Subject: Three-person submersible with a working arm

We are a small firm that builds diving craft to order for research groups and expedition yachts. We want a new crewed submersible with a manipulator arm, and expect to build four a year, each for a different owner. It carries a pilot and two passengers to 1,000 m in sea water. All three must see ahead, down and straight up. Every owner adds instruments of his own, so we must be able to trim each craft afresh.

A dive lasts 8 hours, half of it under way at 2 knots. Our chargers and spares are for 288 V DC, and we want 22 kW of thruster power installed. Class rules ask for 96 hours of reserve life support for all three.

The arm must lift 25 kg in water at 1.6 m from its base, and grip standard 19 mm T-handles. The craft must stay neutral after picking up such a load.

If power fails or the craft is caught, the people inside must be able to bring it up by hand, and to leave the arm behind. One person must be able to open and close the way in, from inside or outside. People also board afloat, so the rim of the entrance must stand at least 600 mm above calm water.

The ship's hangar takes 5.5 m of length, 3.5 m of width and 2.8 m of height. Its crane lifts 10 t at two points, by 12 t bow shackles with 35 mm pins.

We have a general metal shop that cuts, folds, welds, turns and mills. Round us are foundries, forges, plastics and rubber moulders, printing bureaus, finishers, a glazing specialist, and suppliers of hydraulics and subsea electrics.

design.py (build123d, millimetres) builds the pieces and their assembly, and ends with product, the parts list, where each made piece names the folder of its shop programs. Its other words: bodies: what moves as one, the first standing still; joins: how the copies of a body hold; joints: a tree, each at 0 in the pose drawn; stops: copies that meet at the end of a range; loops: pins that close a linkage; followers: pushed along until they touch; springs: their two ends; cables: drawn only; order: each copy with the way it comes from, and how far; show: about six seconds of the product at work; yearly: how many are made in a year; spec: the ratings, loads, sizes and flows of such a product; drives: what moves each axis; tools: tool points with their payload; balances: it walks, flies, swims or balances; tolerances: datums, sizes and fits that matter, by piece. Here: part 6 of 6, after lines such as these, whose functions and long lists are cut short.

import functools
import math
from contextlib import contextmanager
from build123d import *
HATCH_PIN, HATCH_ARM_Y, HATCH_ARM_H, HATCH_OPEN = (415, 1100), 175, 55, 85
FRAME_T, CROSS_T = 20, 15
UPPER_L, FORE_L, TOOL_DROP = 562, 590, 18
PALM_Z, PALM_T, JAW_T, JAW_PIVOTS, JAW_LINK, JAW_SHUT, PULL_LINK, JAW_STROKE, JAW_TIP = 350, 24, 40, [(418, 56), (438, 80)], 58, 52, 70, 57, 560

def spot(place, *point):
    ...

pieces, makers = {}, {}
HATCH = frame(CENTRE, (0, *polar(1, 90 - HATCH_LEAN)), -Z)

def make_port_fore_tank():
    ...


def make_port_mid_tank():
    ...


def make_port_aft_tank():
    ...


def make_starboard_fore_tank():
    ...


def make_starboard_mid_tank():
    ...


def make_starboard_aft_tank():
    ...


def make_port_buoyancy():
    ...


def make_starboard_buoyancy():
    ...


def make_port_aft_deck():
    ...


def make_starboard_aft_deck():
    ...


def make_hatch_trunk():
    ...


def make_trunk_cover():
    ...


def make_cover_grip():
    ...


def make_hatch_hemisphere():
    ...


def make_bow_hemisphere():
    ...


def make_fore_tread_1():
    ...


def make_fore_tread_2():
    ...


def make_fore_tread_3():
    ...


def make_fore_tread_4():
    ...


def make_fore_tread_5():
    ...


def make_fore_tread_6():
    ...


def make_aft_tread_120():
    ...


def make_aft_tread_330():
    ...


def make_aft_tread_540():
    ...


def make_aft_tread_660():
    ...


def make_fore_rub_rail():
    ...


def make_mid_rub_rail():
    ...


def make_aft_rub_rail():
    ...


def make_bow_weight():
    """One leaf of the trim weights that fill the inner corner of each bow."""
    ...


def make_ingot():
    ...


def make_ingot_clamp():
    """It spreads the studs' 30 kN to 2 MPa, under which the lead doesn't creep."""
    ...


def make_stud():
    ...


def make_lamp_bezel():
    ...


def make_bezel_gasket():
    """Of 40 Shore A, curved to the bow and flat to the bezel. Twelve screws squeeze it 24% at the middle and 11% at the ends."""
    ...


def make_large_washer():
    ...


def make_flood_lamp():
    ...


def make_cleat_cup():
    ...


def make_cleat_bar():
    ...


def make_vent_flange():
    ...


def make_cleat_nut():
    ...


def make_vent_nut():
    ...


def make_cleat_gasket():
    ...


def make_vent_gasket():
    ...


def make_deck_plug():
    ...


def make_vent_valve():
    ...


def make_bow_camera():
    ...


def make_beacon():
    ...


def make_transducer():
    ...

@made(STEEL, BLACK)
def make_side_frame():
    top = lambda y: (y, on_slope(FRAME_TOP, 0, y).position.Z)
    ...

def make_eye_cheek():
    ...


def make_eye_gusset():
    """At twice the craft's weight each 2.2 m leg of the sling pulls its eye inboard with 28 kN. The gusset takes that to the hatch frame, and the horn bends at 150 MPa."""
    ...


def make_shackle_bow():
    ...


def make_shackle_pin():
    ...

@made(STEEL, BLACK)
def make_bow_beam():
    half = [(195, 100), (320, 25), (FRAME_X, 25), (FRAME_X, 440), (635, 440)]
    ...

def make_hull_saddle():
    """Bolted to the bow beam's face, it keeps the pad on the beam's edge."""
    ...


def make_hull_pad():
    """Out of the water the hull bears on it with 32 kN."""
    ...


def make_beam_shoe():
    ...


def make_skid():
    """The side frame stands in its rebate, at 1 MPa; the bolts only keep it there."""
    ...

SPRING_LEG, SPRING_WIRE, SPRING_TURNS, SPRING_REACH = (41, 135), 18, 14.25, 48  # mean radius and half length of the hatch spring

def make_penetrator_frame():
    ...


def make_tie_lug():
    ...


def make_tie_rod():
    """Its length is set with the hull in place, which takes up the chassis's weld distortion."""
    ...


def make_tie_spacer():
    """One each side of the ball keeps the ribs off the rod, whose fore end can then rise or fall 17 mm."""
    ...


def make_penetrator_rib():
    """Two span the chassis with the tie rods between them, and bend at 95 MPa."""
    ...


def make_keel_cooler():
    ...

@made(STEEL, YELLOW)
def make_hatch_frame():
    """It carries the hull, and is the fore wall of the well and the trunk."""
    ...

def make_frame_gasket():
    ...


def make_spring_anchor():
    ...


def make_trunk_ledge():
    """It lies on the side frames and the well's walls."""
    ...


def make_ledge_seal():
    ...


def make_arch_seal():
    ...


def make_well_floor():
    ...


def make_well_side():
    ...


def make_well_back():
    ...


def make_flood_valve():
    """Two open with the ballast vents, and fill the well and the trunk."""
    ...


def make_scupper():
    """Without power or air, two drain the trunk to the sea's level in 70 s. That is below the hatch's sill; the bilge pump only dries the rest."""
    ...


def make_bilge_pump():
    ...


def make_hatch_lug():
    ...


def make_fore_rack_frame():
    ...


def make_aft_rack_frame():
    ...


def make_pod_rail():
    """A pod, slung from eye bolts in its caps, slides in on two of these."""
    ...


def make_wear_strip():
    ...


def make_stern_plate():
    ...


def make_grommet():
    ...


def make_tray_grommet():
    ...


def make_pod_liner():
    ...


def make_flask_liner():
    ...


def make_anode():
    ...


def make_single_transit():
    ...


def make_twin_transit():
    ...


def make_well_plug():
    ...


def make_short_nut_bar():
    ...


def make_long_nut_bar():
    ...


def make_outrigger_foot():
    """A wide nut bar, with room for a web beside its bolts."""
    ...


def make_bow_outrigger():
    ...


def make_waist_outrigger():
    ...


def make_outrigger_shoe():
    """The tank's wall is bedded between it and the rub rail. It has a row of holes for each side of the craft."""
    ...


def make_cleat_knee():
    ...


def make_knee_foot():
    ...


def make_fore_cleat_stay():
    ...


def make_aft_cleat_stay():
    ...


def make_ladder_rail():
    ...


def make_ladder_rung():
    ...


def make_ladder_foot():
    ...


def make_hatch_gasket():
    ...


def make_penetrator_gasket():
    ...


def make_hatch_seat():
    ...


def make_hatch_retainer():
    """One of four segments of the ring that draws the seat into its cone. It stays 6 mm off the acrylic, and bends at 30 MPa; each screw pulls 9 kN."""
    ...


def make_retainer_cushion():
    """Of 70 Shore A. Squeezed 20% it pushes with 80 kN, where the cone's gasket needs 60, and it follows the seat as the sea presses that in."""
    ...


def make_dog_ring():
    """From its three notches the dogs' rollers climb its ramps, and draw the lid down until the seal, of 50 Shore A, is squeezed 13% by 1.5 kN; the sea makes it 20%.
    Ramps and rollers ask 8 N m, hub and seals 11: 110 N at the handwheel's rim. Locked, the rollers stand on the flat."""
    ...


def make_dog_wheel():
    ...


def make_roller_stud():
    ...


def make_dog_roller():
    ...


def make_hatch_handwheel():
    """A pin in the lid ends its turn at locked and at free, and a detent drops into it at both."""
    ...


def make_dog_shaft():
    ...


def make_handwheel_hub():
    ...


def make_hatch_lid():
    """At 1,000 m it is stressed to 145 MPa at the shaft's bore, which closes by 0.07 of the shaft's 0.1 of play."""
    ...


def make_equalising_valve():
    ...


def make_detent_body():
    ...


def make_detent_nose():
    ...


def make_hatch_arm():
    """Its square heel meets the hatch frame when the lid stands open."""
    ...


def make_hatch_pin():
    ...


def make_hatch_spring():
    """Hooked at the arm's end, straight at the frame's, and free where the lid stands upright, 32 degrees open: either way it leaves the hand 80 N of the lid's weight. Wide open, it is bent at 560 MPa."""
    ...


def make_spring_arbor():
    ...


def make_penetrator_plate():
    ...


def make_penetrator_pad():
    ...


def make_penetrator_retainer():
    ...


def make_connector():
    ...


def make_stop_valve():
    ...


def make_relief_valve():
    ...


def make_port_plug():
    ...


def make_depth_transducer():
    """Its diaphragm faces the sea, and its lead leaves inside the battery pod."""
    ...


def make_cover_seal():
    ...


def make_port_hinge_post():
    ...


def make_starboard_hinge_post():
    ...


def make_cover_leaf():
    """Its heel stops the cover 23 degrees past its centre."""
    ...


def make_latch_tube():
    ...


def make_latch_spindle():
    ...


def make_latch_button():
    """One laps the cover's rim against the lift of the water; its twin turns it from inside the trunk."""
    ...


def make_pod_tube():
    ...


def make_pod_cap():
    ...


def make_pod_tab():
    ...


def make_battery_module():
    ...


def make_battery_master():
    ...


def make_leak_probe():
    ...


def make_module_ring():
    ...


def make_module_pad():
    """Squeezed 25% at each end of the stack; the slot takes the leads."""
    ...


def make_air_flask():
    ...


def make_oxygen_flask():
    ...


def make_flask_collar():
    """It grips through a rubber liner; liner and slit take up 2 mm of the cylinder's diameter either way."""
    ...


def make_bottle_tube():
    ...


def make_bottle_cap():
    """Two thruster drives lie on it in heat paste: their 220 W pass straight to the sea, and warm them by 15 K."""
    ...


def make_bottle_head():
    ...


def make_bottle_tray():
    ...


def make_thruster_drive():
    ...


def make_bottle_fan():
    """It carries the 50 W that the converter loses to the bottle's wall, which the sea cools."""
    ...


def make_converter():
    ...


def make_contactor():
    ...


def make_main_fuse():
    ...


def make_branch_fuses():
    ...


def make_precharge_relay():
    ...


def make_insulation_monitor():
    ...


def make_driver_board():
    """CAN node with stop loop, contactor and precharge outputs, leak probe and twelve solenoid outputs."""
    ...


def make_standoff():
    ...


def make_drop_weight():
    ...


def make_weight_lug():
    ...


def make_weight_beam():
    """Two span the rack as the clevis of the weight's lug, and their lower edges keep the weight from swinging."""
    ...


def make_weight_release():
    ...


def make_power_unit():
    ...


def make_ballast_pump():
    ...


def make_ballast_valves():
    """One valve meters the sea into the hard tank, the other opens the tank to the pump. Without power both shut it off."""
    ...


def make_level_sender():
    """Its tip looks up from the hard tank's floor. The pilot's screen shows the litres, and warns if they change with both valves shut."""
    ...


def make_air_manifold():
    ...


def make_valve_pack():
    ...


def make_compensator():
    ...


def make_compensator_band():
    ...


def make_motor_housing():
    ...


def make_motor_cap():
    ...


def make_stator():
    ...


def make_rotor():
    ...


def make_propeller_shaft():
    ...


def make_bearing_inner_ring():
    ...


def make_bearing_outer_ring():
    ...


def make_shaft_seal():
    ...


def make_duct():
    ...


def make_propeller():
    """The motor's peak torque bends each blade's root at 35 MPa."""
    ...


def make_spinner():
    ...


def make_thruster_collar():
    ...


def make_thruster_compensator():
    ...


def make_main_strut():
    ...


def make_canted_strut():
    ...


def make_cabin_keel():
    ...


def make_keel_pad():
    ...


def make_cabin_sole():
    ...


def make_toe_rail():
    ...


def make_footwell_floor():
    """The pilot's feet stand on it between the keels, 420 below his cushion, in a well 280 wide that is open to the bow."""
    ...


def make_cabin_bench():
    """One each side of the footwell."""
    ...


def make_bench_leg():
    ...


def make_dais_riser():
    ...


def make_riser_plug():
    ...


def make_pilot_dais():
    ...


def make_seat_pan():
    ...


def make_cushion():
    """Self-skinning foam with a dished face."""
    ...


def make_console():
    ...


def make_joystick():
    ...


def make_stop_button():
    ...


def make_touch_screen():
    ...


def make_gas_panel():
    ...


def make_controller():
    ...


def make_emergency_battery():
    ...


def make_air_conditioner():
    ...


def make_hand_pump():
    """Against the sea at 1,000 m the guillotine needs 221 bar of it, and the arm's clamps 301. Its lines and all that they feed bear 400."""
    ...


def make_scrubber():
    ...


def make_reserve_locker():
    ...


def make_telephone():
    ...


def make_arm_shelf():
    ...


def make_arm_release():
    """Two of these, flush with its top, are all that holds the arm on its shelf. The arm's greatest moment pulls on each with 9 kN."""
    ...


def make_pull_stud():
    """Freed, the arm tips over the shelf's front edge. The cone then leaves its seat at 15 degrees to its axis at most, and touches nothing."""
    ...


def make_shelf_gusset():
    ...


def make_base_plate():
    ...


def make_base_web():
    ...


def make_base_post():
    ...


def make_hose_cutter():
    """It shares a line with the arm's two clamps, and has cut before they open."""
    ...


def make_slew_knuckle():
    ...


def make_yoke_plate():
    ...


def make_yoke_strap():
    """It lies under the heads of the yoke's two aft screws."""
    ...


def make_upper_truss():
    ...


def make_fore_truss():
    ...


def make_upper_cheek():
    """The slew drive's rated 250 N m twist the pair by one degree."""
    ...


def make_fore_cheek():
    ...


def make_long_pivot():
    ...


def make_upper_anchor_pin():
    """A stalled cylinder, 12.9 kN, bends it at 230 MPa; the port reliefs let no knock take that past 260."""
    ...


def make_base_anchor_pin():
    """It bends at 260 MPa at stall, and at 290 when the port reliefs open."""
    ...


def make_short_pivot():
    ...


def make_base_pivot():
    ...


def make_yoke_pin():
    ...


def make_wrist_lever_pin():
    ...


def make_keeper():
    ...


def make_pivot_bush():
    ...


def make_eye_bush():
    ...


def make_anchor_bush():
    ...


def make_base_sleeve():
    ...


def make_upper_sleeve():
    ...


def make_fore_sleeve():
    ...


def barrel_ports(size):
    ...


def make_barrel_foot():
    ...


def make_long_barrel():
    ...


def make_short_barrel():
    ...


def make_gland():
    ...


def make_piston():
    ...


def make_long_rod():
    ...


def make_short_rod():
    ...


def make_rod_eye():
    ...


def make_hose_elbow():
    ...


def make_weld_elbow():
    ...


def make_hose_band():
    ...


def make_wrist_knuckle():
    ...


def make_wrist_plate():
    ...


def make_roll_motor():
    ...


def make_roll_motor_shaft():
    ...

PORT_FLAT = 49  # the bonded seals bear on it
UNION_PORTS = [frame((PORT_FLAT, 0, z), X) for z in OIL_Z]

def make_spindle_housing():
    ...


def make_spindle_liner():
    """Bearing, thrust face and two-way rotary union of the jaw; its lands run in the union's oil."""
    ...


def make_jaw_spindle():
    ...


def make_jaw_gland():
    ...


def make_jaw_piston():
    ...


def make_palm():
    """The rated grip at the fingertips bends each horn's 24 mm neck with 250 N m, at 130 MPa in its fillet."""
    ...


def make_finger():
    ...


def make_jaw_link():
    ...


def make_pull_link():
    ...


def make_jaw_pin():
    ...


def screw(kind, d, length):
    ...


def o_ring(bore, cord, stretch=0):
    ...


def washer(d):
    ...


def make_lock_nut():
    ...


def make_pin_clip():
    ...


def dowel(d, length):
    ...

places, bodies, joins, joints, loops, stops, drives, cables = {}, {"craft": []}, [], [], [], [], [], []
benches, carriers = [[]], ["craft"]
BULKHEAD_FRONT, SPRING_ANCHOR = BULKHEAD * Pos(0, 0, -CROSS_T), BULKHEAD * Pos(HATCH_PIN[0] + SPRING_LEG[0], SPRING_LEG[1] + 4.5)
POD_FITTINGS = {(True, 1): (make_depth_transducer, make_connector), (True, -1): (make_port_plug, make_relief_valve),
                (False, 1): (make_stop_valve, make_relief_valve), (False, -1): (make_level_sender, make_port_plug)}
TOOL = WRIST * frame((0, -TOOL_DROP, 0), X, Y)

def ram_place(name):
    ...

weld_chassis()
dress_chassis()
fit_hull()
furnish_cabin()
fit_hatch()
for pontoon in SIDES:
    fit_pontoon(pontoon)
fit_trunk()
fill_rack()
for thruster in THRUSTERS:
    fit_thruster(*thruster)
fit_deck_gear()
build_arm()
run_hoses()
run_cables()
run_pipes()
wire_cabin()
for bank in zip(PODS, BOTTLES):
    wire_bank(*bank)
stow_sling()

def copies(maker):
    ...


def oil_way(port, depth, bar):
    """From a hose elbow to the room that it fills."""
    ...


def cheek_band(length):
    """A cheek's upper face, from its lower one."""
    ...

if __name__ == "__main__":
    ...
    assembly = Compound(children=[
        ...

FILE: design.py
        *copies(make_fore_rack_frame),  # Fore rack frame
        *copies(make_aft_rack_frame),  # Aft rack frame
        *copies(make_penetrator_rib),  # Penetrator rib

        *copies(make_weight_beam),  # Weight beam
        *copies(make_pod_rail),  # Pod rail
        *copies(make_well_floor),  # Well floor
        *copies(make_hatch_lug),  # Hatch lug
        *copies(make_spring_anchor),  # Spring anchor
        *copies(make_well_side),  # Well side
        *copies(make_well_back),  # Well back
        *copies(make_trunk_ledge),  # Trunk ledge
        *copies(make_eye_cheek),  # Eye cheek
        *copies(make_eye_gusset),  # Eye gusset
        *copies(make_main_strut),  # Main strut
        *copies(make_canted_strut),  # Canted strut
        *copies(make_shelf_gusset),  # Shelf gusset
        *copies(make_arm_shelf),  # Arm shelf
        *copies(make_skid),  # Skid
        *copies(make_beam_shoe),  # Beam shoe
        *copies(make_hull_saddle),  # Hull saddle
        *copies(make_hull_pad),  # Hull pad
        *copies(make_wear_strip),  # Wear strip
        *copies(make_grommet),  # Grommet
        *copies(make_pod_liner),  # Pod liner
        *copies(make_flask_liner),  # Flask liner
        *copies(make_anode),  # Anode
        *copies(make_keel_cooler),  # Keel cooler
        *copies(make_flood_valve),  # Flood valve
        *copies(make_bilge_pump),  # Bilge pump
        *copies(make_scupper),  # Scupper
        *copies(make_thruster_compensator),  # Thruster compensator
        *copies(make_arm_release),  # Arm release
        *copies(make_tie_rod),  # Tie rod
        *copies(make_tie_spacer),  # Tie spacer
        *copies(make_lock_nut),  # Lock nut
        *copies(make_hatch_hemisphere),  # Hatch hemisphere
        *copies(make_retainer_cushion),  # Retainer cushion
        *copies(make_bow_hemisphere),  # Bow hemisphere
        *copies(make_hatch_gasket),  # Hatch gasket
        *copies(make_hatch_seat),  # Hatch seat
        *copies(make_frame_gasket),  # Frame gasket
        *copies(make_penetrator_gasket),  # Penetrator gasket
        *copies(make_penetrator_plate),  # Penetrator plate
        *copies(make_penetrator_pad),  # Penetrator pad
        *copies(make_penetrator_frame),  # Penetrator frame
        *copies(make_tie_lug),  # Tie lug
        *copies(make_connector),  # Connector
        *copies(make_stop_valve),  # Stop valve
        *copies(make_hatch_retainer),  # Hatch retainer
        *copies(make_penetrator_retainer),  # Penetrator retainer
        *copies(make_cabin_keel),  # Cabin keel
        *copies(make_keel_pad),  # Keel pad
        *copies(make_footwell_floor),  # Footwell floor
        *copies(make_air_conditioner),  # Air conditioner
        *copies(make_cabin_sole),  # Cabin sole
        *copies(make_toe_rail),  # Toe rail
        *copies(make_cabin_bench),  # Cabin bench
        *copies(make_bench_leg),  # Bench leg
        *copies(make_dais_riser),  # Dais riser
        *copies(make_riser_plug),  # Riser plug
        *copies(make_pilot_dais),  # Pilot dais
        *copies(make_controller),  # Controller
        *copies(make_console),  # Console
        *copies(make_joystick),  # Joystick
        *copies(make_stop_button),  # Stop button
        *copies(make_emergency_battery),  # Emergency battery
        *copies(make_touch_screen),  # Touch screen
        *copies(make_gas_panel),  # Gas panel
        *copies(make_telephone),  # Telephone
        *copies(make_hand_pump),  # Hand pump
        *copies(make_scrubber),  # Scrubber
        *copies(make_reserve_locker),  # Reserve locker
        *copies(make_seat_pan),  # Seat pan
        *copies(make_cushion),  # Cushion
        *copies(make_dog_shaft),  # Dog shaft
        *copies(make_dog_wheel),  # Dog wheel
        *copies(make_roller_stud),  # Roller stud
        *copies(make_dog_roller),  # Dog roller
        *copies(make_dog_ring),  # Dog ring
        *copies(make_hatch_lid),  # Hatch lid
        *copies(make_equalising_valve),  # Equalising valve
        *copies(make_detent_body),  # Detent body
        *copies(make_detent_nose),  # Detent nose
        *copies(make_hatch_spring),  # Hatch spring
        *copies(make_spring_arbor),  # Spring arbor
        *copies(make_hatch_arm),  # Hatch arm
        *copies(make_pivot_bush),  # Pivot bush
        *copies(make_hatch_pin),  # Hatch pin
        *copies(make_keeper),  # Keeper
        *copies(make_well_plug),  # Well plug
        *copies(make_handwheel_hub),  # Handwheel hub
        *copies(make_hatch_handwheel),  # Hatch handwheel
        *copies(make_port_aft_deck),  # Port aft deck
        *copies(make_cleat_gasket),  # Cleat gasket
        *copies(make_cleat_cup),  # Cleat cup
        *copies(make_cleat_bar),  # Cleat bar
        *copies(make_cleat_nut),  # Cleat nut
        *copies(make_vent_gasket),  # Vent gasket
        *copies(make_vent_flange),  # Vent flange
        *copies(make_vent_valve),  # Vent valve
        *copies(make_vent_nut),  # Vent nut
        *copies(make_deck_plug),  # Deck plug
        *copies(make_aft_tread_330),  # Aft tread 330
        *copies(make_aft_tread_120),  # Aft tread 120
        *copies(make_aft_tread_540),  # Aft tread 540
        *copies(make_aft_tread_660),  # Aft tread 660
        *copies(make_short_nut_bar),  # Short nut bar
        *copies(make_aft_cleat_stay),  # Aft cleat stay
        *copies(make_knee_foot),  # Knee foot
        *copies(make_cleat_knee),  # Cleat knee
        *copies(make_twin_transit),  # Twin transit
        *copies(make_port_mid_tank),  # Port mid tank
        *copies(make_mid_rub_rail),  # Mid rub rail
        *copies(make_long_nut_bar),  # Long nut bar
        *copies(make_single_transit),  # Single transit
        *copies(make_port_fore_tank),  # Port fore tank
        *copies(make_fore_rub_rail),  # Fore rub rail
        *copies(make_fore_tread_1),  # Fore tread 1
        *copies(make_fore_tread_2),  # Fore tread 2
        *copies(make_fore_tread_3),  # Fore tread 3
        *copies(make_fore_tread_4),  # Fore tread 4
        *copies(make_fore_tread_5),  # Fore tread 5
        *copies(make_fore_tread_6),  # Fore tread 6
        *copies(make_bezel_gasket),  # Bezel gasket
        *copies(make_lamp_bezel),  # Lamp bezel
        *copies(make_large_washer),  # Large washer
        *copies(make_flood_lamp),  # Flood lamp
        *copies(make_fore_cleat_stay),  # Fore cleat stay
        *copies(make_outrigger_foot),  # Outrigger foot
        *copies(make_waist_outrigger),  # Waist outrigger
        *copies(make_outrigger_shoe),  # Outrigger shoe
        *copies(make_bow_outrigger),  # Bow outrigger
        *copies(make_port_aft_tank),  # Port aft tank
        *copies(make_aft_rub_rail),  # Aft rub rail
        *copies(make_port_buoyancy),  # Port buoyancy
        *copies(make_stud),  # Stud
        *copies(make_ingot),  # Ingot
        *copies(make_ingot_clamp),  # Ingot clamp
        *copies(make_bow_weight),  # Bow weight
        *copies(make_starboard_aft_deck),  # Starboard aft deck
        *copies(make_starboard_mid_tank),  # Starboard mid tank
        *copies(make_starboard_fore_tank),  # Starboard fore tank
        *copies(make_starboard_aft_tank),  # Starboard aft tank
        *copies(make_starboard_buoyancy),  # Starboard buoyancy
        *copies(make_ledge_seal),  # Ledge seal
        *copies(make_arch_seal),  # Arch seal
        *copies(make_hatch_trunk),  # Hatch trunk
        *copies(make_port_hinge_post),  # Port hinge post
        *copies(make_starboard_hinge_post),  # Starboard hinge post
        *copies(make_latch_tube),  # Latch tube
        *copies(make_latch_spindle),  # Latch spindle
        *copies(make_latch_button),  # Latch button
        *copies(make_trunk_cover),  # Trunk cover
        *copies(make_cover_leaf),  # Cover leaf
        *copies(make_cover_grip),  # Cover grip
        *copies(make_cover_seal),  # Cover seal
        *copies(make_drop_weight),  # Drop weight
        *copies(make_weight_lug),  # Weight lug
        *copies(make_weight_release),  # Weight release
        *copies(make_ballast_valves),  # Ballast valves
        *copies(make_air_manifold),  # Air manifold
        *copies(make_ballast_pump),  # Ballast pump
        *copies(make_power_unit),  # Power unit
        *copies(make_pod_tube),  # Pod tube
        *copies(make_battery_module),  # Battery module
        *copies(make_module_ring),  # Module ring
        *copies(make_battery_master),  # Battery master
        *copies(make_leak_probe),  # Leak probe
        *copies(make_module_pad),  # Module pad
        *copies(make_pod_cap),  # Pod cap
        *copies(make_depth_transducer),  # Depth transducer
        *copies(make_port_plug),  # Port plug
        *copies(make_relief_valve),  # Relief valve
        *copies(make_pod_tab),  # Pod tab
        *copies(make_level_sender),  # Level sender
        *copies(make_air_flask),  # Air flask
        *copies(make_flask_collar),  # Flask collar
        *copies(make_oxygen_flask),  # Oxygen flask
        *copies(make_bottle_tube),  # Bottle tube
        *copies(make_bottle_head),  # Bottle head
        *copies(make_bottle_tray),  # Bottle tray
        *copies(make_converter),  # Converter
        *copies(make_contactor),  # Contactor
        *copies(make_main_fuse),  # Main fuse
        *copies(make_branch_fuses),  # Branch fuses
        *copies(make_precharge_relay),  # Precharge relay
        *copies(make_insulation_monitor),  # Insulation monitor
        *copies(make_bottle_fan),  # Bottle fan
        *copies(make_tray_grommet),  # Tray grommet
        *copies(make_standoff),  # Standoff
        *copies(make_driver_board),  # Driver board
        *copies(make_bottle_cap),  # Bottle cap
        *copies(make_thruster_drive),  # Thruster drive
        *copies(make_ladder_rail),  # Ladder rail
        *copies(make_ladder_rung),  # Ladder rung
        *copies(make_ladder_foot),  # Ladder foot
        *copies(make_motor_housing),  # Motor housing
        *copies(make_stator),  # Stator
        *copies(make_propeller_shaft),  # Propeller shaft
        *copies(make_rotor),  # Rotor
        *copies(make_bearing_inner_ring),  # Bearing inner ring
        *copies(make_bearing_outer_ring),  # Bearing outer ring
        *copies(make_motor_cap),  # Motor cap
        *copies(make_hose_elbow),  # Hose elbow
        *copies(make_shaft_seal),  # Shaft seal
        *copies(make_thruster_collar),  # Thruster collar
        *copies(make_duct),  # Duct
        *copies(make_propeller),  # Propeller
        *copies(make_spinner),  # Spinner
        *copies(make_stern_plate),  # Stern plate
        *copies(make_transducer),  # Transducer
        *copies(make_shackle_bow),  # Shackle bow
        *copies(make_shackle_pin),  # Shackle pin
        *copies(make_beacon),  # Beacon
        *copies(make_bow_camera),  # Bow camera
        *copies(make_valve_pack),  # Valve pack
        *copies(make_compensator),  # Compensator
        *copies(make_compensator_band),  # Compensator band
        *copies(make_spindle_housing),  # Spindle housing
        *copies(make_spindle_liner),  # Spindle liner
        *copies(make_jaw_spindle),  # Jaw spindle
        *copies(make_roll_motor_shaft),  # Roll motor shaft
        *copies(make_roll_motor),  # Roll motor
        *copies(make_jaw_piston),  # Jaw piston
        *copies(make_jaw_gland),  # Jaw gland
        *copies(make_palm),  # Palm
        *copies(make_pull_link),  # Pull link
        *copies(make_finger),  # Finger
        *copies(make_jaw_link),  # Jaw link
        *copies(make_jaw_pin),  # Jaw pin
        *copies(make_pin_clip),  # Pin clip
        *copies(make_wrist_knuckle),  # Wrist knuckle
        *copies(make_wrist_plate),  # Wrist plate
        *copies(make_short_barrel),  # Short barrel
        *copies(make_barrel_foot),  # Barrel foot
        *copies(make_eye_bush),  # Eye bush
        *copies(make_weld_elbow),  # Weld elbow
        *copies(make_short_rod),  # Short rod
        *copies(make_piston),  # Piston
        *copies(make_gland),  # Gland
        *copies(make_rod_eye),  # Rod eye
        *copies(make_wrist_lever_pin),  # Wrist lever pin
        *copies(make_short_pivot),  # Short pivot
        *copies(make_fore_sleeve),  # Fore sleeve
        *copies(make_fore_cheek),  # Fore cheek
        *copies(make_fore_truss),  # Fore truss
        *copies(make_long_barrel),  # Long barrel
        *copies(make_anchor_bush),  # Anchor bush
        *copies(make_long_rod),  # Long rod
        *copies(make_long_pivot),  # Long pivot
        *copies(make_upper_anchor_pin),  # Upper anchor pin
        *copies(make_upper_sleeve),  # Upper sleeve
        *copies(make_upper_cheek),  # Upper cheek
        *copies(make_upper_truss),  # Upper truss
        *copies(make_yoke_plate),  # Yoke plate
        *copies(make_slew_knuckle),  # Slew knuckle
        *copies(make_yoke_pin),  # Yoke pin
        *copies(make_yoke_strap),  # Yoke strap
        *copies(make_base_pivot),  # Base pivot
        *copies(make_base_anchor_pin),  # Base anchor pin
        *copies(make_base_sleeve),  # Base sleeve
        *copies(make_base_plate),  # Base plate
        *copies(make_base_web),  # Base web
        *copies(make_base_post),  # Base post
        *copies(make_hose_cutter),  # Hose cutter
        *copies(make_pull_stud),  # Pull stud
        *copies(make_hose_band),  # Hose band
        *copies(washer(12)),  # Washer 12
        *copies(screw("Hex bolt", 12, 40)),  # Hex bolt 12x40
        *copies(screw("Hex bolt", 12, 35)),  # Hex bolt 12x35
        *copies(screw("Cap screw", 8, 20)),  # Cap screw 8x20
        *copies(screw("Cap screw", 6, 16)),  # Cap screw 6x16
        *copies(screw("Cap screw", 6, 10)),  # Cap screw 6x10
        *copies(screw("Hex bolt", 16, 100)),  # Hex bolt 16x100
        *copies(screw("Hex bolt", 16, 55)),  # Hex bolt 16x55
        *copies(screw("Cap screw", 12, 40)),  # Cap screw 12x40
        *copies(screw("Hex bolt", 16, 90)),  # Hex bolt 16x90
        *copies(washer(10)),  # Washer 10
        *copies(screw("Cap screw", 10, 40)),  # Cap screw 10x40
        *copies(o_ring(284, 10)),  # O ring 284x10
        *copies(screw("Cap screw", 10, 35)),  # Cap screw 10x35
        *copies(screw("Button screw", 6, 25)),  # Button screw 6x25
        *copies(screw("Cap screw", 6, 110)),  # Cap screw 6x110
        *copies(screw("Cap screw", 4, 10)),  # Cap screw 4x10
        *copies(screw("Button screw", 8, 16)),  # Button screw 8x16
        *copies(o_ring(655, 5, 10)),  # O ring 655x5
        *copies(o_ring(26, 2.5)),  # O ring 26x2.5
        *copies(screw("Cap screw", 6, 20)),  # Cap screw 6x20
        *copies(dowel(10, 40)),  # Dowel 10x40
        *copies(screw("Cap screw", 12, 80)),  # Cap screw 12x80
        *copies(screw("Flange screw", 8, 16)),  # Flange screw 8x16
        *copies(screw("Hex bolt", 16, 60)),  # Hex bolt 16x60
        *copies(screw("Tapping screw", 6.3, 38)),  # Tapping screw 6.3x38
        *copies(screw("Cap screw", 6, 25)),  # Cap screw 6x25
        *copies(screw("Cap screw", 6, 30)),  # Cap screw 6x30
        *copies(screw("Cap screw", 6, 12)),  # Cap screw 6x12
        *copies(screw("Hex bolt", 12, 20)),  # Hex bolt 12x20
        *copies(screw("Hex bolt", 16, 130)),  # Hex bolt 16x130
        *copies(screw("Tapping screw", 6.3, 25)),  # Tapping screw 6.3x25
        *copies(screw("Set screw", 6, 6)),  # Set screw 6x6
        *copies(o_ring(13, 3)),  # O ring 13x3
        *copies(screw("Cap screw", 8, 16)),  # Cap screw 8x16
        *copies(o_ring(464, 4)),  # O ring 464x4
        *copies(screw("Cap screw", 8, 80)),  # Cap screw 8x80
        *copies(screw("Hex bolt", 12, 25)),  # Hex bolt 12x25
        *copies(screw("Cap screw", 8, 35)),  # Cap screw 8x35
        *copies(screw("Cap screw", 8, 40)),  # Cap screw 8x40
        *copies(o_ring(193, 4)),  # O ring 193x4
        *copies(screw("Cap screw", 3, 6)),  # Cap screw 3x6
        *copies(screw("Cap screw", 6, 45)),  # Cap screw 6x45
        *copies(screw("Cap screw", 4, 12)),  # Cap screw 4x12
        *copies(screw("Cap screw", 10, 20)),  # Cap screw 10x20
        *copies(o_ring(120, 3)),  # O ring 120x3
        *copies(screw("Cap screw", 5, 20)),  # Cap screw 5x20
        *copies(washer(6)),  # Washer 6
        *copies(dowel(8, 50)),  # Dowel 8x50
        *copies(screw("Cap screw", 10, 30)),  # Cap screw 10x30
        *copies(screw("Button screw", 8, 20)),  # Button screw 8x20
        *copies(o_ring(40, 2.5)),  # O ring 40x2.5
        *copies(dowel(6, 50)),  # Dowel 6x50
        *copies(o_ring(16, 2.5)),  # O ring 16x2.5
        *copies(o_ring(18.5, 1.5)),  # O ring 18.5x1.5
        *copies(o_ring(12, 1.5)),  # O ring 12x1.5
        *copies(screw("Cap screw", 5, 35)),  # Cap screw 5x35
        *copies(dowel(6, 16)),  # Dowel 6x16
        *copies(dowel(12, 30)),  # Dowel 12x30
        *copies(o_ring(28, 2.5)),  # O ring 28x2.5
        *copies(o_ring(29, 2.5)),  # O ring 29x2.5
        *copies(screw("Set screw", 6, 10)),  # Set screw 6x10
        *copies(dowel(5, 30)),  # Dowel 5x30
    ])

product = {
    "name": "Three-seat acrylic submersible with hydraulic arm",
    "yearly": 4,
    "pieces": pieces,
    "bodies": bodies,
    "joins": joins,
    "joints": joints,
    "loops": loops,
    "stops": stops,
    "drives": drives,
    "followers": [{"joint": "detent", "between": ["Detent nose-1", "Hatch handwheel-1"], "toward": 1}],
    "springs": [{"copy": "Hatch spring-1", "from": ["craft", spot(SPRING_ANCHOR, 0, 0, 2)],
                 "to": ["lid", spot(HATCH, HATCH_PIN[0] - SPRING_REACH, -HATCH_ARM_Y - FRAME_T / 2, HATCH_PIN[1] + SPRING_LEG[0])]}],
    "tools": [{"on": "Palm-1", "at": spot(TOOL, 0, 0, JAW_TIP - 50), "payload_kg": 25}],
    "balances": True,  # it swims
    # The wrist plates are screwed to their knuckle while the dowel holes are reamed through all three, and stay with it as a marked set.
    "tolerances": {"together": [["Wrist knuckle", "Wrist plate"]], "Upper cheek": cheek_band(UPPER_L), "Fore cheek": cheek_band(FORE_L)},
    # 288 V, two floating banks: six 48 V 100 Ah modules and a two-pole master in each pod (57.6 kWh in all), 16 mm cable to that side's junction bottle, 100 A fuse,
    #   150 A contactor with a precharge relay across it, and an insulation monitor. Behind each contactor, by its branch fuses: two 40 A thruster drives (19 A rated;
    #   14 mm cable with Hall pairs to each motor), three 200 W lamps (6 A fuse, 8 mm), and the hydraulic power unit (starboard, 8 A) or ballast pump (port, 5 A; 16 A fuse, 12 mm).
    # 24 V, two rails: a 600 W converter ahead of each contactor feeds that bottle's driver board, monitor and fan, to port the bilge pump (5 A) and the camera, and by a 14 mm cable
    #   and the penetrator the cabin: PLC, joystick, screen, scrubber, telephone and air conditioners, with the emergency battery in reserve. Transducer and VHF whip have a 6 mm lead each.
    # CAN and the stop loop run in the cabin's cable to each driver board. From its second plug CAN goes on to monitor, drives, pump, lamps, bilge pump, level sender and battery master.
    #   Each master passes 24 V and CAN by a 3 mm lead to the depth transducer in its pod's aft cap, so the pilot has two depths that share no supply.
    # The stop button opens the loop of both boards, which drops both contactors and all solenoids; the cabin stays powered. The boards sense the loop, close the contactors
    #   only after a reset and precharge, and open them on a leak or fault. Each bottle's leak probe goes to its board, each pod's to its master.
    # Without power, a hand valve sends pilot air to blow the ballast, and the hand pump drops the weight by one line, or cuts the hoses and drops the arm by the other.
    #   At the surface the trunk drains by its scuppers, and the hatch opens by hand.
    # Solenoids, 24 V 0.5 A: the starboard board drives the arm's valve pack, the port board the air manifold and, by an 8 mm cable, the hard tank's two valves. The arm is steered by sight, without encoders.
    "cables": cables,
    "order": benches[0],
    "show": [
        {"move": {"port main": 1080, "starboard main": 1080, "port canted": 720, "starboard canted": 720, "slew": -45}, "seconds": 1.3},
        {"move": {"shoulder": -58, "elbow": 85, "wrist": -30, "jaw": JAW_STROKE}, "seconds": 1.8},
        {"move": {"roll": 110}, "seconds": 0.7},
        {"move": {"jaw": 12}, "seconds": 0.6},
        {"move": {"slew": 0, "shoulder": 0, "elbow": 0, "wrist": 0, "roll": 0, "jaw": 0, "port canted": 2160, "starboard canted": 2160}, "seconds": 1.8},
    ],
    "spec": {"grams": 8_000_000, "size": [None, 3000, 2500], "volts": 288, "watts": 22000,
             "loads": [{"in": "Pod tube-1", "bar": 100}, {"in": "Bottle tube-1", "bar": 100}, {"in": "Long barrel-1", "bar": 160}, {"on": "Palm-1", "newtons": 250, "way": [0, 0, -1]}],
             "flows": [oil_way(ram_place("shoulder") * port, 9, 160) for port in barrel_ports("long")] + [oil_way(TOOL * port, PORT_FLAT - 8, 100) for port in UNION_PORTS]},
}
